We make servo drives and sell motors from a catalogue to machine builders. They ask for a flat AC servo motor to bolt onto gearboxes where there is little depth behind the flange.

1. Output: 2 kW; 9.55 N m continuous at 2,000 rpm, 28.5 N m peak, 3,000 rpm at most. Enclosed, no fan, in air up to 40 °C.
2. Supply: our three-phase 200 V amplifier, which gives 14 A continuous and 43 A peak. It also does the stopping, so no brake is needed.
3. Mounting: 220 mm square flange, pilot 200 h7 and 4 mm high, four 13.5 mm holes for M12 on a 235 mm circle. A motor stuck on its pilot must come off without prying.
4. Shaft: plain, 35 +0.010/0 mm, tip 65 mm from the mounting face.
5. Shaft load: 1,176 N radially at the middle of the shaft end, or 784 N axially either way. Bearings last 15,000 hours at 2,000 rpm under the radial load.
6. Room: at most 130 mm behind the mounting face and 180 mm from the axis to the power receptacle's mouth; otherwise inside the flange's outline. At most 18 kg.
7. Position: absolute, 17 bits a turn, over RS-485 at 5 V. Turns are still counted with the power off, from the amplifier's battery.
8. Connections: MIL-DTL-5015 receptacles, shell 24 with seven pins for power and shell 20 with seventeen for signals, facing the same side.
9. Protection: IP65 with plugs on, except at the shaft, which must keep out gearbox oil.
10. It must turn smoothly at creep speed.
11. The encoder must be replaceable without opening the motor.
12. We plan 1,500 a year. It is a mid-priced product: cost counts, but a failure in a customer's machine costs us more.

We have CNC machining, grinding, sheet metal, welding, winding and painting, and regular suppliers for castings, forgings, extrusions, mouldings, pressings, heat treatment, plating and circuit boards.

The designer's answer:

**What the loads come to**

1. Rated torque at 2,000 rpm is 9.55 × 209 = 2.0 kW. The radial load acts 35 mm ahead of the mounting face. With bearing centres 16 and 66 mm behind the face, the front bearing carries 1,176 × 101/50 = 2,375 N and the rear 1,176 × 51/50 = 1,200 N.

**Getting the torque into 130 mm**

2. *Radial flux, rotor inside.* A single-sided axial-flux disc would be short, but at 0.8 T the pull is 255 kPa. Over a ring of 100 to 190 mm that makes 5.2 kN on the bearings, against a shaft thrust of 784 N.

3. *Large bore, short stack.* Torque goes with bore squared times length. The stator is 190 mm outside with a 122 mm bore and a 26 mm stack. An 80 mm bore would need 60 mm of stack and make the motor 152 mm deep. The M12 holes stop the stator growing: at the notches round them about 6 mm of frame wall is left.

4. *One coil on each tooth.* Twelve separate teeth are wound singly and then joined. Overlapping coils would have to pass over one another at both ends, where length is scarcest. Here a coil with its bobbin stands only 11.2 mm beyond the stack, apart from the wire ends at the rear.

5. *Bearings nested inside the coil ends.* The front bearing overlaps the coils by 5.2 mm, and the rear one overlaps coils and connection ring by 14.3 mm. End to end, the motor would be 137.5 mm deep. The rear bearing's boss also enters a hollow in the rotor.

**Torque, voltage and heat from the amplifier's 14 A**

6. Each phase has four coils of 38 turns in series. At peak the stator bore sees 28.5/(2π × 0.061² × 0.026) = 47 kPa of shear. I estimate 10.3 N m at 14 A and 29 N m at 43 A with magnets at 100 °C. Both are to be tested, and the peak margin is thin.

7. That is 0.74 N m per ampere, so 3,000 rpm gives 0.74 × 314/3 = 77 V a phase, or 134 V between lines with the magnets at 100 °C. Cold magnets raise it to an estimated 155 V, which still leaves room under 200 V.

8. The wire is 1.6 mm copper. One phase is about 19 m long and 0.215 Ω warm, so 13 A loses 3 × 13² × 0.215 = 110 W. The aluminium frame is shrunk and bonded on the stator to carry this heat to the outside. A spring pin keys the two.

**A rotor that does not cog or shed magnets**

9. Twelve teeth and eight poles cog every 15°. Sixteen NdFeB magnets therefore stand in two rows offset by 7.5°, half a period. Milled ribs on the C45 core set their places.

10. At 3,000 rpm a 16 g magnet pulls 0.016 × 314² × 0.0575 = 91 N. Epoxy and a 0.4 mm aramid wrap hold it. The air gap over the wrap is 0.6 mm.

**Bearings in two different metals**

11. The front bearing is a 6208 (32.5 kN): (32.5/2.375)³ × 10⁶/(60 × 2,000) = 21,300 h. A 6207 of about 27 kN would last only 12,200 h. The rear 6206 reaches 40,000 h.

12. The front bearing is fixed, by a keeper on its outer ring and by a shoulder and circlip on its inner ring. The rear one slides against a 120 N wave washer, so the shaft can grow. Both have seals that do not rub, which saves heat.

13. The front bracket is aluminium, about 1.7 kg; iron would add nearly 3 kg and use up the mass limit. Aluminium grows away from a bearing, so a steel liner is shrunk in, 0.10 to 0.15 mm tight. The rear bracket is cast iron, which grows with the ring and lets it slide without a liner.

**Knowing the angle**

14. The encoder has its own spindle and bearings, so it is set up on the bench and changed as a unit. A disc fixed on the motor shaft would need aligning inside each motor.

15. An acetal Oldham slider drives it. Its slit tongues are 0.03 to 0.15 mm wider than the slots and spring against them, so there is no backlash when new; what creep and wear leave of that grip is to be tested hot. It has 0.6 mm of end play each way.

16. A glass disc gives the angle. A magnet on the spindle lets the board count turns on battery power.

**Keeping water and oil out, and leads in order**

17. O-rings seal both frame joints and the encoder cover, and flat gaskets the connector block and receptacles. Bonded seals sit under the keeper screws, whose holes lead inside. The 40 × 60 × 8 shaft seal has its lip toward the oil.

18. Nine copper links and a star link join the coils in a moulded ring filled with epoxy. Three sleeved 2.5 mm² leads go straight out through a window in the frame. They and the earth lead have a spare loop in the block, so the receptacle can be lifted for soldering.

**Making, at 1,500 a year**

- Front bracket, frame, connector block, encoder cover: A356 gravity die castings, with draft, machined at seats, joints and holes, then painted.
- Rear bracket: sand-cast iron, turned, drilled and painted.
- Shaft: turned C45, hardened under the seal, ground.
- Liner, keeper, rotor core, encoder base, spindle, disc hub, slider: turned from bar, milled or drilled where needed.
- Laminations (624 a motor) and coil links: stamped. Star link and rating plate: laser cut.
- Bobbin halves and connection ring: moulded in glass-filled PBT. Block gasket: die cut.
- Coils: wound on the teeth from enamelled copper wire. Encoder board: FR4, from the circuit-board supplier.
- Bought: bearings, seals, magnets, receptacles, code disc, screws, pins, insulation.

**Assembly and service**

1. Stack and weld the teeth, add tape and bobbins, wind, and join into a ring. Add phase separators, connection ring and links; solder and pot. Solder on the phase leads, test and varnish.
2. Shrink the frame on the stator, drive in the pin, bring out the leads.
3. Shrink the core on the shaft, bond and wrap the magnets. Add keeper, bearings and circlip; magnetise and balance.
4. Shrink the liner into the front bracket, seat the rotor, draw up the keeper from the front.
5. Lower the wound frame over the rotor on a guide and screw it on. Fit earth lead, block and power receptacle.
6. Fit the rear bracket with its wave washer, then the shaft seal.
7. Fit slider and encoder, plug in, store the commutation angle and close the cover.

To change an encoder, remove the cover, unplug it and undo four screws. The new one needs its angle stored again.

**Check against the brief**

1. Output: to be tested, above all peak torque and temperature. Work out first what heat the gearbox must take; if torque falls short, the stack must grow, for which 12 mm of depth is left.
2. Supply: no-load voltage and current fit by estimate, the current by 8 % at rated torque and only 2 % at peak. The winding's voltage drop under load has to be worked out; all to be tested.
3. Mounting: 220 mm flange and 13.5 mm holes on 235 mm met; the pilot's h7 isn't shown. The pilot is turned to 199.955 mm h6, because the liner swells it, and gauged again afterwards. It must swell by 0.028 to 0.045 mm; if first brackets don't, turn it after the liner is in. Two M8 jacking holes free a stuck motor.
4. Shaft: met, tip at 65 mm. The diameter is ground to 35.005 ±0.005 mm, which is the customer's band itself: js5 is ±0.0055 mm and would miss it by half a micrometre at each end.
5. Radial load: fatigue life met, 21,300 h against 15,000 h; the life of the sealed-in grease has to be worked out from the measured bearing temperature. At the shaft's tip the same load would leave only 9,800 h, so the catalogue must state the point. Axial load: to be tested. An outward pull ends in the liner's shrink fit, since its head stops it only inward. At about 7 MPa cold it holds 7 × π × 106 × 12 × 0.12 = 3.4 kN, and about 1.3 kN at 80 °C. With the wave washer's 120 N added to the pull that is only 1.4 times the load, and a liner free to slip could draw the shaft off the encoder's slider, so that the amplifier loses the angle. The keeper therefore has a 112 mm collar, wider than the liner's 106 mm seat and 0.5 mm clear of the bracket's hub. It catches behind the hub after 0.85 mm at most, while the slider's 3.5 mm tongues are still in their slots.
6. Room: met, 118 of 130 mm deep and 163.6 of 180 mm to the mouth, with the 216 mm body inside the flange. Mass: met; the parts add up to about 15 of 18 kg.
7. Position: not shown. The board's sensors and circuit aren't in the model yet; they must be designed, then tested.
8. Connections: met in type and direction. The encoder receptacle's axis is only 20 mm behind the rear bracket, so the room to turn its plug's ring is to be tested; if it is too tight, the pedestal must move back.
9. IP65 and oil: to be tested.
10. Smoothness: to be tested.
11. Encoder change: met; the rear bracket stays on.
12. Cost: not costed, which must be done before release. The separate liner and 12-piece stator are what I pay for low mass and short length.

One more weak spot: the frame's shrink grip is sure only up to 80 °C. Above that the retaining compound and the pin hold the stator; peak torque alone would load the pin with 300 N of its 5.6 kN.

design.py (build123d, millimetres) builds the pieces and their assembly, and ends with product, the parts list, where each made piece names the folder of its shop programs. Its other words: bodies: what moves as one, the first standing still; joins: how the copies of a body hold; joints: a tree, each at 0 in the pose drawn; flexible: thin and springy; cables: drawn only; order: each copy with the way it comes from, and how far; show: about six seconds of the product at work; stands: false if it is held, hung or bolted down; mounted: what a wall, door or bench holds; carries: the load of its use; yearly: how many are made in a year; spec: the ratings, loads, sizes and flows of such a product; drives: what moves each axis; tolerances: datums, sizes and fits that matter, by piece. Part 1 of 3:

FILE: design.py
"""Flat AC servo motor with a 220 mm flange: 8 poles, 12 teeth, absolute encoder, no brake.


In the motor's own frame z runs along the shaft from the mounting face, and +y points to the receptacles."""

import math

from build123d import *


# Threads and screws
PITCH = {2.5: 0.45, 3: 0.5, 4: 0.7, 5: 0.8, 8: 1.25}
TAP_DRILL = {2.5: 2.05, 3: 2.5, 4: 3.3, 5: 4.2, 8: 6.8}
CLEARANCE = {2.5: 2.7, 3: 3.4, 4: 4.5, 5: 5.5, 8: 9.0}
RUN_OUT = 2.5  # pitches of drilled hole under a blind thread
DRILL_POINT = 140
EDGE = 0.5  # chamfer on machined edges
LEAD_IN = (0.5, 1.2)  # radial and axial, where a tight fit begins
GLUE_PLAY = 0.05  # on the diameter, for epoxy
BOND_PLAY = 0.02  # on the diameter, for retaining compound

# Flange, to IEC 60072: pilot 200 h7, four M12 on a circle of 235
FLANGE = 220
FLANGE_CORNER_D = 270
FLANGE_T = 16
FLANGE_CORNER_R = 4
PILOT_D = 199.955  # as turned, to h6; it swells, and is 200 h7 once the liner is shrunk in
PILOT_H = 4
MOUNT_CIRCLE = 235
MOUNT_HOLE = 13.5
JACK_CIRCLE = 250
JACK_ANGLE = 127.5
JACK_THREAD = 8
RECESS_D = 191  # the shallow cast recess in the pilot's face
RECESS_Z = 1.5
HUB_D = 121
HUB_Z = 3.5
DRAFT = 1  # degrees, on the outside of castings
CORE_DRAFT = 2  # degrees, in their hollows

# Body
BODY = 216  # across flats
FLAT = 135
NOTCH_R = 15.5
BODY_CORNER_R = 2
GROOVE_W = 5
GROOVE_DEPTH = 2
GROOVE_AT = (47.5, 58)  # from the middle of a flat
FRAME_Z = -18
FRAME_L = 51
FRAME_DRAFT = 0.5  # so that the frame leaves its die
SEAM = 0.6  # chamfer at the body's joints
REAR_Z = FRAME_Z - FRAME_L
REAR_T = 10
REAR_EDGE_R = 1.5
REAR_REBATE = (1.2, 1)  # width and depth, along the rear bracket's joint
BOLT_CIRCLE = 226
BOLT_ANGLE = 60
BOLT = 8
BOLT_L = 25
BOLT_BORE = 17.5
BOLT_BORE_DEPTH = 10.5
BOLT_DEPTH = 19  # of the thread in the frame
LOCK_WASHER_T = 2

# Spigots and their O-rings
FRONT_REGISTER = 188
REAR_REGISTER = 191
SPIGOT_L = 6
SPIGOT_WALL = 5
SPIGOT_PLAY = 0.02  # as turned; the stator stretches each register by 0.05 more
RING_LEAD = (0.7, 1.6)  # radial and axial, where an O-ring enters
CORD = 2
RING_DEPTH = 1.5  # from the bore to the groove's floor
RING_W = 2.65
RING_AT = 1.85  # from the joint face to the groove

# Inside of the front bracket
POCKET_Z = -10
RIB_COUNT = 8
RIB_W = 7
RIB_Z = -16
CAST_FILLET = 3
SMALL_FILLET = 1.5

# Front bearing 6208 with its liner and keeper
FRONT_BEARING = (40, 80, 18)
FRONT_BEARING_Z = -7  # its front face
LINER_D = 106
LINER_HEAD_D = 110
LINER_HEAD_Z = -8
LINER_HEAD_PLAY = 0.4
LINER_SHRINK = 0.1  # the least interference on the diameter; 0.04 of it is left at 80 C
LINER_BAND = 0.025  # on the liner and on its seat, both toward more grip
LINER_CLOSING = 0.03  # the bearing's seat is bored this much over, and is H7 once the liner is shrunk in
RING_SHOULDER_D = 70  # liner and keeper touch the outer ring only
KEEPER_Z = FRONT_BEARING_Z - FRONT_BEARING[2]
HUB_BACK_Z = KEEPER_Z
KEEPER_D = 104
KEEPER_T = 5  # behind the bearing
KEEPER_RIM = 2.5  # reaches over the outer ring, which centres the keeper
KEEPER_PLAY = 0.1
KEEPER_GAP = 0.5  # to the liner and the hub, so that the screws always clamp the ring
KEEPER_COLLAR = (112, 2.5)  # diameter and thickness; it catches behind the hub if the liner slips outward
KEEPER_PIN = (4, 12)  # turns the keeper's threads to the liner's holes
KEEPER_PIN_HOLES = (3.98, 4.3)  # reamed in the keeper, drilled in the liner
KEEPER_PIN_DEPTH = 5.5
KEEPER_CIRCLE = 92
KEEPER_SCREW = 5
KEEPER_SCREW_L = 25
KEEPER_BORE = 14
BONDED_SEAL = (5.7, 6.8, 9, 1, 0.12)  # under each head: bore of lip and of ring, outside, thickness, what the lip stands out
KEEPER_SCREW_SHORT = 1  # the screws end inside the keeper, clear of the rotor's core
KEEPER_BORE_DEPTH = HUB_Z - KEEPER_Z + KEEPER_T - KEEPER_SCREW_SHORT - KEEPER_SCREW_L + BONDED_SEAL[3]
OIL_SEAL = (40, 60, 8)
SEAL_STOP_Z = HUB_Z - OIL_SEAL[2]  # the seal's closed back lies here; lip and spring face the oil outside
SEAL_STOP_D = 54
CIRCLIP_T = 1.75  # DIN 471 for a 40 mm shaft
CIRCLIP_GROOVE = (37.5, 1.85)

# Rear bracket and bearing 6206, which slides in the iron without a liner; z from the joint face
REAR_BEARING = (30, 62, 16)
REAR_BEARING_Z = 11  # its front face
WAVE_WASHER = (52.3, 61.6, 0.7, 2.8)  # bore, outside, sheet, working height
REAR_BOSS_D = 80
REAR_BOSS_Z = 13
REAR_HUB_D = 110
REAR_HUB_Z = 8
REAR_POCKET_Z = -5
SEAT = 92  # the encoder's machined seat
SEAT_CORNER_D = 116
SEAT_Z = -REAR_T - 1
ENCODER_REGISTER = 50

# Shaft
SHAFT_D = 35.005  # 35 +0.010/0
SHAFT_TIP = 65
SHAFT_SHOULDER = 5
SEAL_LAND_D = 39.96
BEARING_FIT = 0.008  # k5
SHAFT_COLLAR_D = 50
CORE_SEAT_D = 46
CORE_SHRINK = 0.06
REAR_SHOULDER_D = 37
STUB_L = 4  # the slotted end that drives the encoder
CENTRE_RECESS = (11, 4.3)  # sinks the rear centre hole under the slot
SHAFT_ROOT_R = 0.5  # in the corner of each shoulder
CENTRE_HOLE = (5, 60)  # mouth and angle, for grinding between centres

# Stator
TEETH = 12
STACK_Z = -31  # its front face
LAMINATIONS = 52
LAMINATION_T = 0.5
STACK = LAMINATIONS * LAMINATION_T
STACK_MID = STACK_Z - STACK / 2
STATOR_D = 190
# The frame is shrunk on over retaining compound, 0.09 to 0.14 tight. The least grip lasts to a frame at 80 C with the iron
# 10 K warmer; at 110 C the bond holds the frame to the iron with under 3 MPa. Peak torque shears it with 0.03 MPa.
STATOR_SHRINK = 0.09
STATOR_BORE = 122
TOOTH_W = 17
SHOE_W = 28
SHOE_TIP = 1.6
SHOE_BACK = 63.5  # from the axis
YOKE_FACE = 83  # from the axis
TONGUE_AT = 90.5  # tongue and groove between neighbours
TONGUE_R = 1.5
WELD_GROOVE_R = 1.5
SEAM_GROOVE_R = 1  # sinks the weld between neighbours
SPRING_PIN_D = 4  # to ISO 8752; it keys the stator to the frame without play
SPRING_PIN_L = 16
SPRING_PIN_WALL = 0.8
SPRING_PIN_CHAMFER = 0.75
SPRING_PIN_SLOT = 0.48  # as fitted; it faces along the load
KEYWAY = (SPRING_PIN_D, 3)  # width and depth, down the middle of each back; the pin is sprung against both flanks
KEYWAY_FLOOR = STATOR_D / 2 - KEYWAY[1]
STACKING_HOLE = 3
STACKING_HOLE_AT = 87
PUNCH_R = 0.4

# Coil of 38 turns in five layers and its bobbin; x along the tooth, z from the middle of the stack
COPPER = 1.6  # IEC 60317, grade 2
WIRE = 1.7  # over the enamel
WIRE_PITCH = 1.8  # with room for the crossings from layer to layer; varnish fills the rest
LAYER_CORNERS = (32, 32, 32, 32, 19)  # quarter turns that advance, layer by layer
COIL_START = 80.5
COIL_R = 3  # centre line of the first layer at a corner
COIL_CORNER = 7.55  # from the tooth's middle to the centre of that corner
START_POST = (84.6, -3.5)  # the coil's start stands up behind the yoke; its finish runs straight out of the slot
POST_R = 1.8
POST_TIP = -27.4
SEPARATOR = (22, 0.25, 3.3)  # width, thickness and folded foot of the paper between two phases in a slot
TAPE = (10, 0.06)  # width and thickness; it lines the slot behind the joint of the bobbin's halves
BOBBIN_WALL = 1
BOBBIN_PLAY = 0.17  # to the iron, at the mouth
BOBBIN_GAP = 0.1  # each half stops short of the middle
BOBBIN_CHEEK = 1.4
BOBBIN_H = 24.2
BOBBIN_WIDTHS = (33.2, 41)  # inner and outer cheek
BOBBIN_CORNER_R = 8
BOBBIN_NOTCH = 12
BOBBIN_ROOT_R = 0.35
MOULD_DRAFT = 0.5

# Connection ring: a trough on the bobbins' rear cheeks, in which the links are soldered and potted; z backward from them
CARRIER_Z = STACK_MID - BOBBIN_H
CARRIER_D = (140.6, 176.6)
CARRIER_FLOOR = 1.8
CARRIER_WALL = 1.3
CARRIER_H = 4.1
CARRIER_SKIRT = 5.5  # stands between the posts and the rear bracket's spigot
POST_HOLE = 1.8  # in the links, for solder
POST_WAY = 2.1  # in the ring, which drops over all 24 posts at once
POST_FUNNEL = 3.4
LINK_T = 1
LINK_W = 2.4  # as much copper as the wire has
LINK_EYE = 4
LINK_SPAN = 3  # teeth from one coil of a phase to the next

# Rotor
POLES = 8
CORE_D = 110
CORE_HOLLOW_D = 90
CORE_HOLLOW_DEPTH = 4  # in both faces; their rims take the putty that balances the rotor to G 2.5
MAGNET_T = 5
MAGNET_EDGE = 2  # the ribs between the magnets stand as high
MAGNET_SPAN = 41.25  # degrees
MAGNET_PLAY = 0.25  # degrees, between two ribs; a magnet's width strays by 0.1 mm, and each flank is finished within 0.05
MAGNET_CHAMFER = 1.5  # clears the rib's foot
RIB_FOOT_R = 1.6
MAGNET_L = STACK / 2
ROW_OFFSET = 7.5  # degrees between the two rows
WRAP_T = 0.4

# Connector block and receptacles
BLOCK_Z = -42.5
BLOCK_SEAT_Y = 107.2
BLOCK = 48
BLOCK_H = 31
BLOCK_CORNER_R = 3
BLOCK_BORE = 37.5
BLOCK_FLOOR = 4
BLOCK_WINDOW = (17, 32, 5)  # width, length, corner radius
BLOCK_SCREW = 4
BLOCK_SCREW_AT = 12.5
BLOCK_THREAD_DEPTH = 8.5  # in the frame
GASKET_T = 1
GASKET_SET = 0.8  # as squeezed
LEAD_WINDOW = (14, 5.6, 2.6)  # in the frame, between the stack and the rear spigot
LEAD_WINDOW_Z = -60
LEAD_BAY = (16, 10, 3.2)  # in block and gasket, straight over that window
LEAD_BAY_Z = -58
LEAD_BAY_DEPTH = 10
LEAD_SLEEVE = (17, 0.6, 2.5)  # length, wall, and what stands out of the frame
CUP_SLEEVE = (6, 0.4)  # length and wall
TOOTHED_WASHER = {3: (3.2, 6, 0.5), 4: (4.3, 8, GASKET_SET)}  # DIN 6798 A: bore, outside, height as tightened
EARTH_AT = (-4, -31.5)  # x and z
EARTH_SCREW_L = 8
LUG_T = 1.6
RECEPTACLE_SCREW = 3
RECEPTACLE_SCREW_L = 12
RECEPTACLE_THREAD_DEPTH = 9
WASHER_T = 0.5
# MIL-DTL-5015 box receptacles, shell 24 (1 1/2-18 UNEF) and shell 20 (1 1/4-18 UNEF)
POWER = dict(flange=44.5, holes=34.9, hole=3.7, t=3.2, thread=38.1, bore=33.5, barrel=20.6, tail=34, pin=3.6, cup=5, pin_tip=19)
SIGNAL = dict(flange=38.1, holes=29.4, hole=3.2, t=3, thread=31.75, bore=27, barrel=17.7, tail=27, pin=1.6, cup=2.6, pin_tip=15)
TAIL_L = 8
CUP_L = 5
COLLAR_L = 2  # a collar holds the insert in its shell, and each pin in the insert
INSERT_COLLAR = 1
POWER_PIN_CIRCLE = 19
SIGNAL_PIN_RINGS = ((11, 19.6), (5, 9.6))  # count and circle

# Oldham coupling; z in the motor's frame
COUPLING_D = 24
COUPLING_Z = REAR_Z + REAR_BEARING_Z - REAR_BEARING[2] - 0.5  # the shaft's rear shoulder
SHAFT_END = COUPLING_Z - STUB_L
SLOT_W = 4
SLOT_DEPTH = 3.8
SLIDER_T = 2.4
SLIDER_BORE = 8
SLIDER_PLAY = 0.6  # to shaft and spindle each; the lengths that set it stray by 0.5 in all
TONGUE_L = 22
TONGUE_H = 3.5
TONGUE_SLIT = 1.5  # parts each tongue into two leaves, which spring against the slot's flanks with some 25 N
TONGUE_GRIP = 0.09  # 0.03 to 0.15 within the bands: no backlash, and greased it still slides
FLANK_BAND = 0.015  # plus or minus, on each flank of slots and tongues
TONGUE_LAND = 1.5  # only the leaves' tips touch
TONGUE_RELIEF = 0.15
TONGUE_LEAD = 0.3
SLIDER_Z = SHAFT_END - SLIDER_PLAY

# Encoder; z backward from its seat
ENCODER_Z = REAR_Z + SEAT_Z
BASE_D = 75
BASE_T = 5
BASE_PILOT_L = 3
BASE_PILOT_PLAY = 0.03
BASE_SCREW = 3
BASE_SCREW_L = 10
BASE_SCREW_CIRCLE = 69
BASE_THREAD_DEPTH = 7
COUPLING_ROOM_D = 28
SPINDLE_BEARING = (8, 16, 5)
SPINDLE_BEARING_Z = 10
SPINDLE_LIP = (14, 1.5)  # bore and thickness
SPINDLE_SPACER = (8.05, 10, 1)  # between the inner rings; it sets the wave washer and the disc
SPINDLE_WAVE = (12.8, 15.6, 0.2, SPINDLE_SPACER[2])
SPINDLE_Z = ENCODER_Z - SLIDER_Z + SLIDER_T + SLIDER_PLAY
SPINDLE_HEAD_L = 5.6
SPINDLE_SHOULDER_D = 10
SPINDLE_FIT = 0.005
DISC_HUB_Z = SPINDLE_BEARING_Z + 2 * SPINDLE_BEARING[2] + SPINDLE_WAVE[3]
DISC_HUB_BORE = 8.03  # reamed, for retaining compound
DISC_HUB_D = 20
DISC_HUB_STEPS = (0.8, 2.1, 3.6)  # flange, disc seat, top
DISC = (12, 26, 1)
DISC_ROOM_D = 44
COUNT_MAGNET = (5, 2)
BOARD_D = 58
BOARD_Z = 26.7
BOARD_T = 1.6
BOARD_SCREW = 2.5
BOARD_SCREW_L = 6
BOARD_SCREW_CIRCLE = 51
BOARD_SCREW_ANGLES = (20, 160, 270)  # uneven, so that the board fits one way
BOARD_THREAD_DEPTH = 6
SOCKET = (10.75, 4.05, 4.25)  # JST GH, six ways
SOCKET_Y = 23.5
PLUG = (8.75, 5.7, 3)
PLUG_PITCH = 1.25
PLUG_GRIP = 0.04
COVER_D = 82
COVER_H = 38
COVER_WALL = 4.5
COVER_TOP = 3
COVER_EDGE_R = 5
COVER_FLANGE = 84
COVER_FLANGE_T = 5
COVER_REGISTER = (75.2, 9)  # diameter and depth
COVER_RING_D = 80.6
COVER_SCREW = 4
COVER_SCREW_L = 12
COVER_SCREW_SQUARE = 68
COVER_THREAD_DEPTH = 9
PEDESTAL_W = 40
PEDESTAL_Y = 60
PEDESTAL_BORE = 29
RATING_PLATE = (60, 32, 0.5, 2)  # on the far flat; length, width, thickness, corner radius

UP = (Align.CENTER, Align.CENTER, Align.MIN)
DOWN = (Align.CENTER, Align.CENTER, Align.MAX)


def polar(radius, degrees):
    return radius * math.cos(math.radians(degrees)), radius * math.sin(math.radians(degrees))


def lean(height, degrees):
    """How far a drafted wall moves over its height."""
    return abs(height) * math.tan(math.radians(degrees))


def around(circle, first, count=4):
    """Evenly spaced points on a circle of that diameter."""
    return [polar(circle / 2, first + 360 * i / count) for i in range(count)]


def square(side):
    return around(side * math.sqrt(2), 45)


MOUNT_POINTS = around(MOUNT_CIRCLE, 45)
JACK_POINTS = around(JACK_CIRCLE, JACK_ANGLE, 2)
BOLT_POINTS = around(BOLT_CIRCLE, BOLT_ANGLE)
KEEPER_POINTS = around(KEEPER_CIRCLE, 45)
KEEPER_PIN_POINT = (KEEPER_CIRCLE / 2, 0)
BASE_POINTS = around(BASE_SCREW_CIRCLE, 45)
COVER_POINTS = square(COVER_SCREW_SQUARE)
BOARD_POINTS = [polar(BOARD_SCREW_CIRCLE / 2, angle) for angle in BOARD_SCREW_ANGLES]
BLOCK_POINTS = [(-BLOCK_SCREW_AT, 0), (BLOCK_SCREW_AT, 0)]
POWER_PINS = [*[polar(POWER_PIN_CIRCLE / 2, -60 + 60 * i) for i in range(6)], (0, 0)]  # A to G; the key is at -y
SIGNAL_PINS = [*[point for count, circle in SIGNAL_PIN_RINGS for point in around(circle, 90, count)], (0, 0)]


def broken(corners):
    """The points of a half section. A corner (r, z, c) is chamfered by c; (r, z, (radial, axial)) has a lead-in."""
    points = []
    for i, (r, z, *size) in enumerate(corners):
        if not size:
            points.append((r, z))
            continue
        radial, axial = size[0] if isinstance(size[0], tuple) else size * 2
        for other_r, other_z, *_ in (corners[i - 1], corners[(i + 1) % len(corners)]):
            along_z = abs(other_z - z) > abs(other_r - r)
            points.append((r, z + math.copysign(axial, other_z - z)) if along_z else (r + math.copysign(radial, other_r - r), z))
    return points


def half_section(corners):
    with BuildSketch(Plane.XZ) as sketch:
        with BuildLine():
            Polyline(broken(corners), close=True)
        make_face()
    return sketch.sketch


def bore_section(bore):
    """The room inside a bore, whose chamfers open outward."""
    (r_first, z_first, *_), (r_last, z_last, *_) = bore[0], bore[-1]
    return half_section([(0, z_first), *broken([(2 * r_first, z_first), *bore, (2 * r_last, z_last)])[1:-1], (0, z_last)])


def drill_depth(thread, depth):
    return depth + RUN_OUT * PITCH[thread]


def tapped_hole(thread, depth):
    """A blind tapped hole down from z = 0, with its run-out and drill point."""
    core, floor = TAP_DRILL[thread] / 2, -drill_depth(thread, depth)
    point = floor - lean(core, 90 - DRILL_POINT / 2)
    with BuildPart(mode=Mode.PRIVATE) as hole:
        revolve(half_section([(0, 0), (thread / 2, 0), (thread / 2, -depth), (core, -depth), (core, floor), (0, point)]), Axis.Z)
    return hole.part


def drilled_hole(d, depth):
    """A blind hole down from z = 0, with its drill point."""
    with BuildPart(mode=Mode.PRIVATE) as hole:
        revolve(half_section([(0, 0), (d / 2, 0), (d / 2, -depth), (0, -depth - lean(d / 2, 90 - DRILL_POINT / 2))]), Axis.Z)
    return hole.part


def drafted(outline, start, end, degrees):
    """An outline raised from z = start to z = end, narrowing by its draft."""
    base = Plane((0, 0, start), z_dir=(0, 0, end - start))
    with BuildPart(mode=Mode.PRIVATE) as prism:
        extrude(Pos(0, 0, start) * outline, abs(end - start), dir=base.z_dir)
        draft(prism.faces().filter_by(Plane.XY, reverse=True), base, degrees)
    return prism.part


def flange_outline():
    with BuildSketch() as sketch:
        Rectangle(FLANGE, FLANGE)
        Circle(FLANGE_CORNER_D / 2, mode=Mode.INTERSECT)
        fillet(sketch.vertices(), FLANGE_CORNER_R)
    return sketch.sketch


def body_outline(inset=0.0):
    """Four flats with a notch round each mounting hole."""
    with BuildSketch() as sketch:
        Rectangle(BODY - 2 * inset, FLAT - 2 * inset)
        Rectangle(FLAT - 2 * inset, BODY - 2 * inset)
        corners = sketch.vertices().sort_by_distance((0, 0, 0))
        fillet(corners[:4], NOTCH_R + inset)
        fillet(sketch.vertices().sort_by_distance((0, 0, 0))[-8:], BODY_CORNER_R - inset / 2)
    return sketch.sketch


def seat_outline():
    with BuildSketch() as sketch:
        Rectangle(SEAT, SEAT)
        Circle(SEAT_CORNER_D / 2, mode=Mode.INTERSECT)
    return sketch.sketch


def spigot_corners(register, way):
    """A spigot's outside from its root to its tip, standing toward +z or -z from z = 0."""
    r, floor = (register - SPIGOT_PLAY) / 2, register / 2 - RING_DEPTH
    groove = [(r, way * RING_AT), (floor, way * RING_AT), (floor, way * (RING_AT + RING_W)), (r, way * (RING_AT + RING_W))]
    return [(r, 0), *groove, (r, way * SPIGOT_L, EDGE)]


def pocket_section(hub_d, hub_z, register, rim_z, floor_z):
    """The drafted hollow between a bracket's hub and its spigot."""
    inner, outer = hub_d / 2, register / 2 - SPIGOT_WALL
    with BuildSketch(Plane.XZ) as sketch:
        with BuildLine():
            beyond = rim_z + math.copysign(SPIGOT_L, rim_z - floor_z)
            FilletPolyline(
                (inner + lean(hub_z - floor_z, CORE_DRAFT) - lean(beyond - floor_z, CORE_DRAFT), beyond),
                (inner + lean(hub_z - floor_z, CORE_DRAFT), floor_z),
                (outer - lean(rim_z - floor_z, CORE_DRAFT), floor_z),
                (outer + lean(beyond - rim_z, CORE_DRAFT), beyond),
                radius=(0, CAST_FILLET, CAST_FILLET, 0),
                close=True,
            )
        make_face()
    return sketch.sketch


def front_pocket():
    """The front bracket's hollow, less its radial ribs."""
    with BuildPart(mode=Mode.PRIVATE) as pocket:
        revolve(pocket_section(HUB_D, HUB_BACK_Z, FRONT_REGISTER, FRAME_Z - SPIGOT_L, POCKET_Z), Axis.Z)
        with BuildSketch([Plane.YZ.rotated((0, 0, 360 * (i + 0.5) / RIB_COUNT)) for i in range(RIB_COUNT)]) as rib:
            with Locations((0, POCKET_Z + 1)):
                Trapezoid(RIB_W, POCKET_Z + 1 - RIB_Z, 90 - 2 * CORE_DRAFT, rotation=180, align=(Align.CENTER, Align.MIN))
            fillet(rib.vertices().group_by(Axis.Y)[0], SMALL_FILLET)
        extrude(amount=FRONT_REGISTER / 2, mode=Mode.SUBTRACT)
        on_floor = pocket.faces().filter_by(Plane.XY).group_by(Axis.Z)[-1]
        fillet(on_floor.edges().filter_by(GeomType.LINE), SMALL_FILLET)
    return pocket.part


def recess_section():
    """The shallow cast recess in the pilot's face, with sloping sides."""
    top = 2 * PILOT_H
    inner, outer = HUB_D / 2, RECESS_D / 2
    slope = 20
    with BuildSketch(Plane.XZ) as sketch:
        with BuildLine():
            FilletPolyline(
                (inner - lean(top - HUB_Z, slope), top),
                (inner + lean(HUB_Z - RECESS_Z, slope), RECESS_Z),
                (outer - lean(PILOT_H - RECESS_Z, slope), RECESS_Z),
                (outer + lean(top - PILOT_H, slope), top),
                radius=(0, SMALL_FILLET, SMALL_FILLET, 0),
                close=True,
            )
        make_face()
    return sketch.sketch


FRONT_SPIGOT = [(r, FRAME_Z + z, *size) for r, z, *size in spigot_corners(FRONT_REGISTER, -1)]
FRONT_TURNED = [
    (0, HUB_Z),
    (HUB_D / 2 + 1, HUB_Z),
    (HUB_D / 2 + 1, PILOT_H),
    (PILOT_D / 2, PILOT_H, EDGE),
    (PILOT_D / 2, 0),
    (FRONT_SPIGOT[0][0], 0),
    *FRONT_SPIGOT,
    (HUB_D / 2 + 1, FRAME_Z - SPIGOT_L),
    (HUB_D / 2 + 1, HUB_BACK_Z),
    (0, HUB_BACK_Z),
]
LINER_SEAT = [
    ((LINER_HEAD_D + LINER_HEAD_PLAY) / 2, HUB_Z),
    ((LINER_HEAD_D + LINER_HEAD_PLAY) / 2, LINER_HEAD_Z),
    (LINER_D / 2, LINER_HEAD_Z, EDGE),
    (LINER_D / 2, HUB_BACK_Z, EDGE),
]


def make_front_bracket():
    with BuildPart() as bracket:
        add(drafted(flange_outline(), 0, -FLANGE_T, DRAFT))
        chamfer(bracket.faces().sort_by(Axis.Z)[-1].edges(), EDGE)
        add(drafted(body_outline(), -FLANGE_T, FRAME_Z, CORE_DRAFT))  # the land that the frame sits on
        revolve(half_section(FRONT_TURNED), Axis.Z)
        revolve(bore_section(LINER_SEAT), Axis.Z, mode=Mode.SUBTRACT)
        revolve(recess_section(), Axis.Z, mode=Mode.SUBTRACT)
        add(front_pocket(), mode=Mode.SUBTRACT)
        with Locations(MOUNT_POINTS):
            Hole(MOUNT_HOLE / 2)
        with Locations(JACK_POINTS):
            Hole(JACK_THREAD / 2)
        with Locations(BOLT_POINTS):
            CounterBoreHole(CLEARANCE[BOLT] / 2, BOLT_BORE / 2, BOLT_BORE_DEPTH)
    return bracket.part


LINER_BACK_Z = KEEPER_Z + KEEPER_RIM + KEEPER_GAP
LINER_OUTSIDE = [
    (LINER_HEAD_D / 2, HUB_Z, EDGE),
    (LINER_HEAD_D / 2, LINER_HEAD_Z, EDGE),
    ((LINER_D + LINER_SHRINK) / 2, LINER_HEAD_Z),
    ((LINER_D + LINER_SHRINK) / 2, LINER_BACK_Z, LEAD_IN),
]
LINER_BEARING_SEAT = [
    ((FRONT_BEARING[1] + LINER_CLOSING) / 2, LINER_BACK_Z, EDGE),
    ((FRONT_BEARING[1] + LINER_CLOSING) / 2, FRONT_BEARING_Z),
    (RING_SHOULDER_D / 2, FRONT_BEARING_Z),
    (RING_SHOULDER_D / 2, SEAL_STOP_Z - 1.5),
    (SEAL_STOP_D / 2, SEAL_STOP_Z - 1.5),
]
LINER_SEAL_SEAT = [(SEAL_STOP_D / 2, SEAL_STOP_Z), (OIL_SEAL[1] / 2, SEAL_STOP_Z), (OIL_SEAL[1] / 2, HUB_Z, (0.4, 1))]


def make_bearing_liner():
    with BuildPart() as liner:
        revolve(half_section(LINER_OUTSIDE + LINER_BEARING_SEAT + LINER_SEAL_SEAT), Axis.Z)
        with Locations([(x, y, HUB_Z) for x, y in KEEPER_POINTS]):
            CounterBoreHole(CLEARANCE[KEEPER_SCREW] / 2, KEEPER_BORE / 2, KEEPER_BORE_DEPTH)
        with Locations(Location((*KEEPER_PIN_POINT, LINER_BACK_Z), (180, 0, 0))):
            add(drilled_hole(KEEPER_PIN_HOLES[1], KEEPER_PIN_DEPTH), mode=Mode.SUBTRACT)
    return liner.part


# The keeper's z runs from its back.
KEEPER_H = KEEPER_T + KEEPER_RIM
KEEPER_STOP = KEEPER_T - KEEPER_GAP  # the collar's front face; the hub's back is level with KEEPER_T
KEEPER_OUTSIDE = [
    (KEEPER_D / 2, 0, EDGE),
    (KEEPER_D / 2, KEEPER_STOP - KEEPER_COLLAR[1]),
    (KEEPER_COLLAR[0] / 2, KEEPER_STOP - KEEPER_COLLAR[1], EDGE),
    (KEEPER_COLLAR[0] / 2, KEEPER_STOP, EDGE),
    (KEEPER_D / 2, KEEPER_STOP),
    (KEEPER_D / 2, KEEPER_H, EDGE),
]
KEEPER_INSIDE = [
    ((FRONT_BEARING[1] + KEEPER_PLAY) / 2, KEEPER_H, 0.3),
    ((FRONT_BEARING[1] + KEEPER_PLAY) / 2, KEEPER_T),
    (RING_SHOULDER_D / 2, KEEPER_T),
    (RING_SHOULDER_D / 2, 0, EDGE),
]


def make_bearing_keeper():
    with BuildPart() as keeper:
        revolve(half_section(KEEPER_OUTSIDE + KEEPER_INSIDE), Axis.Z)
        with Locations(KEEPER_POINTS):
            Hole(KEEPER_SCREW / 2)
        with Locations(KEEPER_PIN_POINT):
            Hole(KEEPER_PIN_HOLES[0] / 2)
    return keeper.part


# The frame's z runs from its front face.
STATOR_STOP = STACK_Z - FRAME_Z
FRAME_BORE = [
    (REAR_REGISTER / 2, -FRAME_L, RING_LEAD),
    (REAR_REGISTER / 2, -FRAME_L + SPIGOT_L + 1),
    (STATOR_D / 2, -FRAME_L + SPIGOT_L + 3),
    (STATOR_D / 2, STATOR_STOP),
    (FRONT_REGISTER / 2, STATOR_STOP),
    (FRONT_REGISTER / 2, 0, RING_LEAD),
]
BLOCK_SEAT = Plane((0, BLOCK_SEAT_Y, BLOCK_Z - FRAME_Z), x_dir=(1, 0, 0), z_dir=(0, 1, 0))  # its y points to the rear
EARTH_POINT = (EARTH_AT[0], BLOCK_Z - EARTH_AT[1])
WINDOW_POINT = (0, BLOCK_Z - LEAD_WINDOW_Z)
BAY_POINT = (0, BLOCK_Z - LEAD_BAY_Z)


def frame_grooves(stock=0.0):
    """Two drafted grooves at each end of a flat."""
    grow = lean(FRAME_L + stock, FRAME_DRAFT)
    with BuildSketch(mode=Mode.PRIVATE) as outline:
        RectangleRounded(2 * (GROOVE_DEPTH + grow), GROOVE_W + grow, 1)
    groove = drafted(outline.sketch, -FRAME_L - stock, stock, FRAME_DRAFT)
    return [Rot(0, 0, 90 * i) * Pos(BODY / 2, side * at, 0) * groove for i in range(4) for at in GROOVE_AT for side in (-1, 1)]


def make_frame():
    with BuildPart() as frame:
        add(drafted(body_outline(), 0, -FRAME_L, FRAME_DRAFT))
        chamfer([edge for end in frame.faces().filter_by(Plane.XY) for edge in end.edges()], SEAM)
        add(frame_grooves(), mode=Mode.SUBTRACT)
        revolve(bore_section(FRAME_BORE), Axis.Z, mode=Mode.SUBTRACT)
        with Locations(BOLT_POINTS):
            Hole(TAP_DRILL[BOLT] / 2)
            with Locations((0, 0, 0), (0, 0, BOLT_DEPTH - FRAME_L)):
                Cylinder(BOLT / 2, BOLT_DEPTH, align=DOWN, mode=Mode.SUBTRACT)
        with Locations(BLOCK_SEAT):
            Box(BLOCK + 2, 2 * FRAME_L, GROOVE_DEPTH, align=UP, mode=Mode.SUBTRACT)  # the block's milled seat
            Cylinder(SPRING_PIN_D / 2, BODY / 4, align=DOWN, mode=Mode.SUBTRACT)
            with Locations(*BLOCK_POINTS, EARTH_POINT):
                add(tapped_hole(BLOCK_SCREW, BLOCK_THREAD_DEPTH), mode=Mode.SUBTRACT)
        with BuildSketch(BLOCK_SEAT):
            with Locations(WINDOW_POINT):
                RectangleRounded(*LEAD_WINDOW)
        extrude(amount=-BODY / 4, mode=Mode.SUBTRACT)
        seat = max(frame.faces().filter_by(Plane.XZ).filter_by_position(Axis.Y, BLOCK_SEAT_Y - 0.01, BLOCK_SEAT_Y + 0.01), key=lambda face: face.area)
        chamfer(seat.inner_wires().sort_by(SortBy.LENGTH)[-1].edges(), EDGE)  # where the leads enter
    return frame.part


REAR_INSET = lean(FRAME_L, FRAME_DRAFT)  # the rear bracket follows the frame's smaller end
REAR_SPIGOT = spigot_corners(REAR_REGISTER, 1)
REAR_TURNED = [*REAR_SPIGOT, (REAR_HUB_D / 2 + 1, SPIGOT_L), (REAR_HUB_D / 2 + 1, REAR_HUB_Z), (0, REAR_HUB_Z), (0, 0)]
WAVE_SEAT_Z = REAR_BEARING_Z - REAR_BEARING[2] - WAVE_WASHER[3]
REAR_BORE = [
    (REAR_BEARING[1] / 2, REAR_BOSS_Z, EDGE),
    (REAR_BEARING[1] / 2, WAVE_SEAT_Z),
    (ENCODER_REGISTER / 2, WAVE_SEAT_Z),
    (ENCODER_REGISTER / 2, SEAT_Z, EDGE),
]


def rear_boss_section(stock=0.0):
    """The boss round the bearing, with its cast fillet."""
    r, top = REAR_BOSS_D / 2, REAR_BOSS_Z + stock
    foot = r + lean(REAR_BOSS_Z - REAR_HUB_Z, CORE_DRAFT)
    with BuildSketch(Plane.XZ) as sketch:
        with BuildLine():
            corners = [(0, top), (r - lean(stock, CORE_DRAFT), top), (foot, REAR_HUB_Z), (foot + 2 * CAST_FILLET, REAR_HUB_Z), (foot + 2 * CAST_FILLET, 0), (0, 0)]
            FilletPolyline(corners, radius=(0, 0, CAST_FILLET, 0, 0, 0), close=True)
        make_face()
    return sketch.sketch


def rear_plate(stock=0.0):
    """The rear bracket's plate and encoder seat, with stock on the faces that are turned."""
    with BuildPart(mode=Mode.PRIVATE) as plate:
        add(drafted(body_outline(REAR_INSET - lean(REAR_T, DRAFT)), -REAR_T, -REAR_REBATE[0], DRAFT))
        fillet(plate.faces().sort_by(Axis.Z)[0].edges(), REAR_EDGE_R)
        add(drafted(body_outline(REAR_INSET + REAR_REBATE[1]), -REAR_REBATE[0], stock, CORE_DRAFT))
        add(drafted(seat_outline(), -REAR_T, SEAT_Z - stock, CORE_DRAFT))
    return plate.part


def rear_pocket_section():
    return pocket_section(REAR_HUB_D, REAR_HUB_Z, REAR_REGISTER, SPIGOT_L, REAR_POCKET_Z)


def make_rear_bracket():
    with BuildPart() as bracket:
        add(rear_plate())
        revolve(half_section(REAR_TURNED), Axis.Z)
        revolve(rear_boss_section(), Axis.Z)
        revolve(bore_section(REAR_BORE), Axis.Z, mode=Mode.SUBTRACT)
        revolve(rear_pocket_section(), Axis.Z, mode=Mode.SUBTRACT)
        with Locations(BOLT_POINTS):
            Hole(CLEARANCE[BOLT] / 2)
        with Locations([Location((x, y, SEAT_Z), (180, 0, 0)) for x, y in COVER_POINTS]):
            add(tapped_hole(COVER_SCREW, COVER_THREAD_DEPTH), mode=Mode.SUBTRACT)
        with Locations([Location((x, y, SEAT_Z), (180, 0, 0)) for x, y in BASE_POINTS]):
            add(tapped_hole(BASE_SCREW, BASE_THREAD_DEPTH), mode=Mode.SUBTRACT)
    return bracket.part


CORE_FRONT_Z, CORE_BACK_Z = STACK_Z - CORE_HOLLOW_DEPTH, STACK_Z - STACK + CORE_HOLLOW_DEPTH  # the floors of the core's hollows
SHAFT_FRONT = [
    (SHAFT_D / 2, SHAFT_TIP, 1),
    (SHAFT_D / 2, SHAFT_SHOULDER),
    (SEAL_LAND_D / 2, SHAFT_SHOULDER, (0.6, 1.5)),
    (SEAL_LAND_D / 2, FRONT_BEARING_Z + CIRCLIP_GROOVE[1]),
    (CIRCLIP_GROOVE[0] / 2, FRONT_BEARING_Z + CIRCLIP_GROOVE[1]),
    (CIRCLIP_GROOVE[0] / 2, FRONT_BEARING_Z),
    ((FRONT_BEARING[0] + BEARING_FIT) / 2, FRONT_BEARING_Z),
    ((FRONT_BEARING[0] + BEARING_FIT) / 2, KEEPER_Z),
    (SHAFT_COLLAR_D / 2, KEEPER_Z),
]
SHAFT_REAR = [
    (SHAFT_COLLAR_D / 2, CORE_FRONT_Z),
    ((CORE_SEAT_D + CORE_SHRINK) / 2, CORE_FRONT_Z),
    ((CORE_SEAT_D + CORE_SHRINK) / 2, CORE_BACK_Z - 1.5, LEAD_IN),
    (REAR_SHOULDER_D / 2, CORE_BACK_Z - 1.5),
    (REAR_SHOULDER_D / 2, REAR_Z + REAR_BEARING_Z),
    ((REAR_BEARING[0] + BEARING_FIT) / 2, REAR_Z + REAR_BEARING_Z),
    ((REAR_BEARING[0] + BEARING_FIT) / 2, COUPLING_Z, LEAD_IN),
    (COUPLING_D / 2, COUPLING_Z),
    (COUPLING_D / 2, SHAFT_END, EDGE),
]
CENTRE_DEPTH = lean(CENTRE_HOLE[0] / 2, 90 - CENTRE_HOLE[1] / 2)
RECESS_FLOOR_Z = SHAFT_END + CENTRE_RECESS[1]
REAR_CENTRE = [(CENTRE_RECESS[0] / 2, SHAFT_END), (CENTRE_RECESS[0] / 2, RECESS_FLOOR_Z), (CENTRE_HOLE[0] / 2, RECESS_FLOOR_Z), (0, RECESS_FLOOR_Z + CENTRE_DEPTH)]
SHAFT_SECTION = [(0, SHAFT_TIP - CENTRE_DEPTH), (CENTRE_HOLE[0] / 2, SHAFT_TIP), *SHAFT_FRONT, *SHAFT_REAR, *REAR_CENTRE]


def make_shaft():
    with BuildPart() as shaft:
        revolve(half_section(SHAFT_SECTION), Axis.Z)
        roots = shaft.edges().filter_by(GeomType.CIRCLE).filter_by(Edge.is_interior)
        fillet([edge for edge in roots if round(2 * edge.radius, 2) not in (CIRCLIP_GROOVE[0], CENTRE_RECESS[0])], SHAFT_ROOT_R)
        with Locations((0, 0, SHAFT_END)):
            Box(2 * COUPLING_D, SLOT_W, SLOT_DEPTH, align=UP, mode=Mode.SUBTRACT)
    return shaft.part


# The rotor core's z runs from its front face.
RIB_TOP_R = CORE_D / 2 + MAGNET_EDGE
CORE_OUTSIDE = [(RIB_TOP_R, 0), (RIB_TOP_R, -STACK)]
CORE_REAR = [(CORE_HOLLOW_D / 2, -STACK, EDGE), (CORE_HOLLOW_D / 2, CORE_HOLLOW_DEPTH - STACK), (CORE_SEAT_D / 2, CORE_HOLLOW_DEPTH - STACK, EDGE)]
CORE_FRONT = [(r, -STACK - z, *size) for r, z, *size in CORE_REAR]


def magnet_seat(foot_r=RIB_FOOT_R, stock=0.0):
    """The room between two ribs, along +x."""
    floor, half = CORE_D / 2 + stock, (MAGNET_SPAN + MAGNET_PLAY) / 2 - math.degrees(2 * stock / CORE_D)
    with BuildSketch() as sketch:
        with BuildLine():
            under, over = [CenterArc((0, 0), r, -half, 2 * half) for r in (floor, floor + 2 * foot_r + MAGNET_EDGE)]
            Line(under @ 0, over @ 0)
            Line(under @ 1, over @ 1)
        make_face()
        fillet(sketch.vertices().sort_by(Axis.X)[:2], foot_r)
    return sketch.sketch


def make_rotor_core():
    """Each row of seats ends at the ribs of the other row."""
    with BuildPart() as core:
        revolve(half_section(CORE_OUTSIDE + CORE_REAR + CORE_FRONT[::-1]), Axis.Z)
        for row in range(2):
            with BuildSketch(Plane.XY.offset(-row * MAGNET_L)):
                with PolarLocations(0, POLES, row * ROW_OFFSET):
                    add(magnet_seat())
            extrude(amount=-MAGNET_L, mode=Mode.SUBTRACT)
    return core.part


def magnet_outline():
    """A crowned magnet on the core, along +x."""
    r, half = CORE_D / 2, MAGNET_SPAN / 2
    with BuildSketch() as sketch:
        with BuildLine():
            under = CenterArc((0, 0), r, -half, MAGNET_SPAN)
            crown = ThreePointArc(polar(r + MAGNET_EDGE, -half), (r + MAGNET_T, 0), polar(r + MAGNET_EDGE, half))
            Line(under @ 0, crown @ 0)
            Line(under @ 1, crown @ 1)
        make_face()
        chamfer(sketch.vertices().sort_by(Axis.X)[:2], MAGNET_CHAMFER)
    return sketch.sketch


def make_magnet():
    with BuildPart() as magnet:
        extrude(magnet_outline(), MAGNET_L, dir=(0, 0, -1))
    return magnet.part


def make_rotor_wrap():
    """Aramid tape over both rows; its resin fills the valleys between the magnets."""
    with BuildPart() as wrap:
        for row in range(2):
            with BuildSketch(Plane.XY.offset(-row * MAGNET_L)):
                Circle(CORE_D / 2 + MAGNET_T + WRAP_T)
                Circle(CORE_D / 2 + MAGNET_EDGE + WRAP_T, mode=Mode.SUBTRACT)
                with PolarLocations(0, POLES, row * ROW_OFFSET):
                    add(magnet_outline(), mode=Mode.SUBTRACT)
            extrude(amount=-MAGNET_L)
    return wrap.part


def lamination_outline():
    """One tooth with its part of the yoke, along +x."""
    half, outer, bore = 180 / TEETH, (STATOR_D + STATOR_SHRINK) / 2, STATOR_BORE / 2
    shoe = math.degrees(math.asin(SHOE_W / STATOR_BORE))
    side = [polar(bore, shoe), polar(bore + SHOE_TIP, shoe), (SHOE_BACK, TOOTH_W / 2), (YOKE_FACE, TOOTH_W / 2), (YOKE_FACE, lean(YOKE_FACE, half)), polar(outer, half)]
    with BuildSketch() as sketch:
        with BuildLine():
            Polyline(side)
            Polyline([(x, -y) for x, y in side])
            CenterArc((0, 0), bore, -shoe, 2 * shoe)
            CenterArc((0, 0), outer, -half, 2 * half)
        make_face()
        fillet([corner for corner in sketch.vertices() if corner.X < SHOE_BACK - 1], PUNCH_R)
        with Locations(polar(TONGUE_AT, half)):
            Circle(TONGUE_R)
        with Locations(polar(TONGUE_AT, -half)):
            Circle(TONGUE_R + 0.02, mode=Mode.SUBTRACT)
        with Locations(polar(outer, half / 2), polar(outer, -half / 2)):
            Circle(WELD_GROOVE_R, mode=Mode.SUBTRACT)
        with Locations(polar(outer, half), polar(outer, -half)):
            Circle(SEAM_GROOVE_R, mode=Mode.SUBTRACT)
        with Locations((KEYWAY_FLOOR, 0)):
            RectangleRounded(2 * KEYWAY[1], KEYWAY[0], PUNCH_R, align=(Align.MIN, Align.CENTER), mode=Mode.SUBTRACT)
        with Locations((STACKING_HOLE_AT, 0)):
            Circle(STACKING_HOLE / 2, mode=Mode.SUBTRACT)
    return sketch.sketch


def make_stator_lamination():
    with BuildPart() as lamination:
        extrude(lamination_outline(), LAMINATION_T, dir=(0, 0, 1))
    return lamination.part


BOBBIN_END = STACK / 2 + COIL_R - WIRE / 2  # the face that the first layer lies on
BOBBIN_CHEEKS = (SHOE_BACK + BOBBIN_PLAY + BOBBIN_CHEEK / 2, YOKE_FACE - BOBBIN_PLAY - BOBBIN_CHEEK / 2)


def arch(width, top, radius=0.0):
    """A drafted outline across the tooth, from the bobbin's mouth up."""
    with BuildSketch(Plane.YZ) as sketch:
        with Locations((0, BOBBIN_GAP)):
            Trapezoid(width, top - BOBBIN_GAP, 90 - MOULD_DRAFT, align=(Align.CENTER, Align.MIN))
        if radius:
            fillet(sketch.vertices().group_by(Axis.Y)[-1], radius)
    return sketch.sketch


def make_bobbin_half():
    with BuildPart() as bobbin:
        with BuildSketch(Plane.XY.offset(BOBBIN_GAP)):
            with Locations([(x, 0) for x in BOBBIN_CHEEKS]):
                Rectangle(BOBBIN_CHEEK, 2 * max(BOBBIN_WIDTHS))
        extrude(amount=BOBBIN_H, taper=MOULD_DRAFT)
        outlines = [Pos(x, 0, 0) * arch(width, BOBBIN_H, BOBBIN_CORNER_R) for x, width in zip(BOBBIN_CHEEKS, BOBBIN_WIDTHS)]
        extrude(outlines[0] + outlines[1], BOBBIN_CHEEK, both=True, mode=Mode.INTERSECT)
        sleeve = Pos(BOBBIN_CHEEKS[0], 0, 0) * arch(TOOTH_W + 2 * (BOBBIN_PLAY + BOBBIN_WALL), BOBBIN_END, COIL_R - WIRE / 2)
        extrude(sleeve, BOBBIN_CHEEKS[1] - BOBBIN_CHEEKS[0], dir=(1, 0, 0))
        fillet(bobbin.edges().filter_by(Edge.is_interior), BOBBIN_ROOT_R)
        extrude(arch(TOOTH_W + 2 * BOBBIN_PLAY, STACK / 2), STATOR_D, dir=(1, 0, 0), mode=Mode.SUBTRACT)  # the tooth's room
        with BuildSketch(Plane.YZ.offset(BOBBIN_CHEEKS[1])):  # the notch for the coil's start
            with Locations((0, BOBBIN_H)):
                Trapezoid(BOBBIN_NOTCH + 1, BOBBIN_H - BOBBIN_END, 87, rotation=180, align=(Align.CENTER, Align.MIN))
        extrude(amount=BOBBIN_CHEEK, both=True, mode=Mode.SUBTRACT)
    return bobbin.part


def winding_corners():
    """Each quarter turn of a coil: its corner (x, y, z), its radius, and how far it advances along the tooth."""
    layers = []  # the layer of the side before and after each corner, and the advance
    for layer, count in enumerate(LAYER_CORNERS):
        layers += [(layer, layer, WIRE_PITCH / 4 * (1 if layer % 2 else -1))] * count
        if layer + 1 < len(LAYER_CORNERS):
            layers.append((layer, layer + 1, 0))
    corners, x = [], COIL_START
    for i, (before, after, advance) in enumerate(layers):
        way_y, way_z = ((-1, -1), (-1, 1), (1, 1), (1, -1))[i % 4]
        beside, over = (before, after) if i % 2 else (after, before)
        y = way_y * (COIL_CORNER + COIL_R + beside * WIRE_PITCH)
        z = way_z * (STACK / 2 + COIL_R + over * WIRE_PITCH)
        corners.append(((x + advance / 2, y, z), COIL_R + (3 * before + after) / 4 * WIRE_PITCH, advance))
        x += advance
    return corners


TOOTH_ANGLE = 360 / TEETH
FIRST_COIL = 2  # the phases start on this tooth and the next two, under the window
LAST_CORNER = winding_corners()[-1]
FINISH_POST = (LAST_CORNER[0][0] + LAST_CORNER[2] / 2, LAST_CORNER[0][1])


def coil_corners():
    """The whole wire from the tip of its start post to the tip of its finish post."""
    turns = winding_corners()
    first_z = turns[0][0][2]
    start = [(*START_POST, first_z), (COIL_START, START_POST[1], first_z)]
    return [((*START_POST, POST_TIP), 0, 0), *[(point, POST_R, 0) for point in start], *turns, ((*FINISH_POST, POST_TIP), 0, 0)]


def coil_sides():
    """The wire's runs from corner to corner, without the advance that it makes in the corners."""
    corners = coil_corners()
    return [Vector(b) - Vector(a) - Vector((step_a + step_b) / 2, 0, 0) for (a, _, step_a), (b, _, step_b) in zip(corners, corners[1:])]


def coil_path():
    """The wire's centre line: each corner is two arcs that meet smoothly."""
    (end, _, _), *corners, (last_tip, _, _) = coil_corners()
    headings, edges = [side.normalized() for side in coil_sides()], []
    for (point, radius, advance), before, after in zip(corners, headings, headings[1:]):
        shift, reach = Vector(advance / 2, 0, 0), math.sqrt(2 * radius**2 + advance**2 / 2) - radius
        start = Vector(point) - before * radius - shift
        edges.append(Edge.make_line(end, start))
        end = Vector(point) + after * radius + shift
        middle = (start + before * reach + end - after * reach) / 2
        edges.append(Edge.make_tangent_arc(start, before, middle))
        edges.append(Edge.make_tangent_arc(middle, edges[-1] % 1, end))
    return Wire([*edges, Edge.make_line(end, last_tip)])


def make_stator_coil():
    path = coil_path()
    with BuildPart() as coil:
        with BuildSketch(Plane(path @ 0, z_dir=path % 0)):
            Circle(WIRE / 2)
        sweep(path=path)
    return coil.part


def post(point, tooth):
    """A coil's post on that tooth, as radius and angle; the ring and its links are seen from the rear."""
    return math.hypot(*point), -math.degrees(math.atan2(point[1], point[0])) - tooth * TOOTH_ANGLE


RING_POSTS = [polar(*post(point, tooth)) for tooth in range(TEETH) for point in (START_POST, FINISH_POST)]
COIL_LINK = [post(FINISH_POST, 0), post(START_POST, LINK_SPAN)]  # from a coil's finish to the next start of its phase
STAR_LINK = [post(FINISH_POST, tooth) for tooth in range(LINK_SPAN)]
COIL_LINK_TURNS = [-(FIRST_COIL + i) * TOOTH_ANGLE for i in range(TEETH - LINK_SPAN)]
STAR_LINK_TURN = (LINK_SPAN - FIRST_COIL) * TOOTH_ANGLE


def trough_section():
    (inner, outer), slope = [d / 2 for d in CARRIER_D], lean(CARRIER_H, CORE_DRAFT)
    inner, outer = inner + CARRIER_WALL, outer - CARRIER_WALL
    return [(outer + slope, CARRIER_H), (outer, CARRIER_FLOOR), (inner, CARRIER_FLOOR), (inner - slope, CARRIER_H)]


def make_connection_ring():
    (inner, outer), slope, skirt = [d / 2 for d in CARRIER_D], lean(CARRIER_H, DRAFT), lean(CARRIER_SKIRT, DRAFT)
    under = [(inner, 0), (outer - CARRIER_WALL, 0), (outer - CARRIER_WALL + skirt, -CARRIER_SKIRT), (outer - skirt, -CARRIER_SKIRT), (outer, 0)]
    with BuildPart() as ring:
        revolve(half_section([*under, (outer - slope, CARRIER_H), *trough_section(), (inner + slope, CARRIER_H)]), Axis.Z)
        with Locations([Location(point, (180, 0, 0)) for point in RING_POSTS]):
            CounterSinkHole(POST_WAY / 2, POST_FUNNEL / 2, counter_sink_angle=90)
    return ring.part


def link_outline(posts):
    """A curved strip from the first post to the last, with an eye on each post."""
    (first_r, first_angle), (last_r, last_angle) = posts[0], posts[-1]
    with BuildSketch() as sketch:
        with BuildLine(mode=Mode.PRIVATE):
            middle = ThreePointArc(polar(*posts[0]), polar((first_r + last_r) / 2, (first_angle + last_angle) / 2), polar(*posts[-1]))
        SlotArc(middle, LINK_W)
        with Locations([polar(*at) for at in posts]):
            Circle(LINK_EYE / 2)
        fillet([corner for corner in sketch.vertices() if abs(middle.distance_to(corner) - LINK_W / 2) < 0.01], LINK_T)
    return sketch.sketch


def make_link(posts):
    with BuildPart() as link:
        extrude(link_outline(posts), LINK_T, dir=(0, 0, 1))
        with Locations([polar(*at) for at in posts]):
            Hole(POST_HOLE / 2)
    return link.part


def make_coil_link():
    return make_link(COIL_LINK)


def make_star_link():
    return make_link(STAR_LINK)

def block_body(stock=0.0):
    """The connector block as cast, with stock on both ends."""
    with BuildPart(mode=Mode.PRIVATE) as block:
        with BuildSketch(Plane.XY.offset(-stock)):
            RectangleRounded(BLOCK, BLOCK, BLOCK_CORNER_R)
        extrude(amount=BLOCK_H + 2 * stock, taper=DRAFT)
        with Locations((0, 0, BLOCK_FLOOR)):
            depth = BLOCK_H - BLOCK_FLOOR
            Cone(BLOCK_BORE / 2 - lean(depth, CORE_DRAFT), BLOCK_BORE / 2 + lean(stock, CORE_DRAFT), depth + stock, align=UP, mode=Mode.SUBTRACT)
        fillet(block.edges().filter_by_position(Axis.Z, BLOCK_FLOOR - 0.1, BLOCK_FLOOR + 0.1), 1)
        with BuildSketch(mode=Mode.PRIVATE) as window:
            RectangleRounded(*BLOCK_WINDOW)
        add(drafted(window.sketch, BLOCK_FLOOR, -stock, CORE_DRAFT), mode=Mode.SUBTRACT)
    return block.part


def make_connector_block():
    with BuildPart() as block:
        add(block_body())
        chamfer(block.faces().sort_by(Axis.Z)[-1].outer_wire().edges(), SEAM)
        with BuildSketch():
            with Locations(BAY_POINT):
                RectangleRounded(*LEAD_BAY)
        extrude(amount=LEAD_BAY_DEPTH, mode=Mode.SUBTRACT)
        with Locations(BLOCK_POINTS):
            Hole(CLEARANCE[BLOCK_SCREW] / 2)
        with Locations([(x, y, BLOCK_H) for x, y in square(POWER["holes"])]):
            add(tapped_hole(RECEPTACLE_SCREW, RECEPTACLE_THREAD_DEPTH), mode=Mode.SUBTRACT)
    return block.part


def make_block_gasket():
    with BuildPart() as gasket:
        with BuildSketch():
            RectangleRounded(BLOCK, BLOCK, BLOCK_CORNER_R)
            RectangleRounded(*BLOCK_WINDOW, mode=Mode.SUBTRACT)
            SlotCenterToCenter(2 * BLOCK_SCREW_AT, TOOTHED_WASHER[BLOCK_SCREW][1] + 1, mode=Mode.SUBTRACT)
            with Locations(BAY_POINT):
                RectangleRounded(*LEAD_BAY, mode=Mode.SUBTRACT)
        extrude(amount=GASKET_T)
    return gasket.part


def make_coupling_slider():
    with BuildPart() as slider:
        Cylinder(COUPLING_D / 2, SLIDER_T, align=UP)
        for side in (Plane.XY.rotated((180, 0, 0)), Plane.XY.offset(SLIDER_T).rotated((0, 0, 90))):
            with BuildSketch(side):
                Rectangle(TONGUE_L - 2 * TONGUE_RELIEF, SLOT_W + TONGUE_GRIP - 2 * TONGUE_RELIEF)
            extrude(amount=TONGUE_H - TONGUE_LAND)
            with BuildSketch(side.offset(TONGUE_H - TONGUE_LAND)):
                Rectangle(TONGUE_L, SLOT_W + TONGUE_GRIP)
            extrude(amount=TONGUE_LAND)
            chamfer(slider.faces().sort_by(Axis(side.origin, side.z_dir))[-1].edges(), TONGUE_LEAD)
            with Locations(side):
                Box(COUPLING_D, TONGUE_SLIT, TONGUE_H, align=UP, mode=Mode.SUBTRACT)
        Hole(SLIDER_BORE / 2)
    return slider.part


BASE_OUTSIDE = [
    ((ENCODER_REGISTER - BASE_PILOT_PLAY) / 2, -BASE_PILOT_L, EDGE),
    ((ENCODER_REGISTER - BASE_PILOT_PLAY) / 2, 0),
    (BASE_D / 2, 0),
    (BASE_D / 2, BASE_T, EDGE),
    (BOARD_D / 2, BASE_T),
    (BOARD_D / 2, BOARD_Z, EDGE),
]
BASE_BORE = [
    (DISC_ROOM_D / 2, BOARD_Z, EDGE),
    (DISC_ROOM_D / 2, DISC_HUB_Z),
    ((SPINDLE_BEARING[1] + BOND_PLAY) / 2, DISC_HUB_Z, EDGE),
    ((SPINDLE_BEARING[1] + BOND_PLAY) / 2, SPINDLE_BEARING_Z),
    (SPINDLE_LIP[0] / 2, SPINDLE_BEARING_Z),
]
BASE_ROOM = [
    (SPINDLE_LIP[0] / 2, SPINDLE_BEARING_Z - SPINDLE_LIP[1]),
    (COUPLING_ROOM_D / 2, SPINDLE_BEARING_Z - SPINDLE_LIP[1]),
    (COUPLING_ROOM_D / 2, -BASE_PILOT_L, EDGE),
]


def make_encoder_base():
    with BuildPart() as base:
        revolve(half_section(BASE_OUTSIDE + BASE_BORE + BASE_ROOM), Axis.Z)
        with Locations(BASE_POINTS):
            Hole(CLEARANCE[BASE_SCREW] / 2)
        with Locations([(x, y, BOARD_Z) for x, y in BOARD_POINTS]):
            add(tapped_hole(BOARD_SCREW, BOARD_THREAD_DEPTH), mode=Mode.SUBTRACT)
    return base.part


SPINDLE_TOP = DISC_HUB_Z + DISC_HUB_STEPS[2]
SPINDLE_OUTSIDE = [
    (COUPLING_D / 2, SPINDLE_Z),
    (COUPLING_D / 2, SPINDLE_Z + SPINDLE_HEAD_L, EDGE),
    (SPINDLE_SHOULDER_D / 2, SPINDLE_Z + SPINDLE_HEAD_L),
    (SPINDLE_SHOULDER_D / 2, SPINDLE_BEARING_Z),
    ((SPINDLE_BEARING[0] + SPINDLE_FIT) / 2, SPINDLE_BEARING_Z),
    ((SPINDLE_BEARING[0] + SPINDLE_FIT) / 2, SPINDLE_TOP, 0.3),
]
MAGNET_POCKET_D = COUNT_MAGNET[0] + GLUE_PLAY
SPINDLE_SECTION = [(0, SPINDLE_Z), *SPINDLE_OUTSIDE, (MAGNET_POCKET_D / 2, SPINDLE_TOP), (MAGNET_POCKET_D / 2, SPINDLE_TOP - COUNT_MAGNET[1]), (0, SPINDLE_TOP - COUNT_MAGNET[1])]


def make_encoder_spindle():
    with BuildPart() as spindle:
        revolve(half_section(SPINDLE_SECTION), Axis.Z)
        with Locations((0, 0, SPINDLE_Z)):
            Box(SLOT_W, 2 * COUPLING_D, SLOT_DEPTH, align=UP, mode=Mode.SUBTRACT)
    return spindle.part


DISC_HUB_SECTION = [
    (DISC_HUB_BORE / 2, 0, 0.3),
    (SPINDLE_SHOULDER_D / 2, 0),
    (SPINDLE_SHOULDER_D / 2, DISC_HUB_STEPS[0]),
    (DISC_HUB_D / 2, DISC_HUB_STEPS[0]),
    (DISC_HUB_D / 2, DISC_HUB_STEPS[1]),
    ((DISC[0] - GLUE_PLAY) / 2, DISC_HUB_STEPS[1]),
    ((DISC[0] - GLUE_PLAY) / 2, DISC_HUB_STEPS[2]),
    (DISC_HUB_BORE / 2, DISC_HUB_STEPS[2]),
]


def make_disc_hub():
    with BuildPart() as hub:
        revolve(half_section(DISC_HUB_SECTION), Axis.Z)
    return hub.part


def make_encoder_board():
    with BuildPart() as board:
        Cylinder(BOARD_D / 2, BOARD_T, align=UP)
        with Locations(BOARD_POINTS):
            Hole(CLEARANCE[BOARD_SCREW] / 2)
    return board.part


PEDESTAL_TOP = Plane((0, PEDESTAL_Y, COVER_H / 2), x_dir=(1, 0, 0), z_dir=(0, 1, 0))
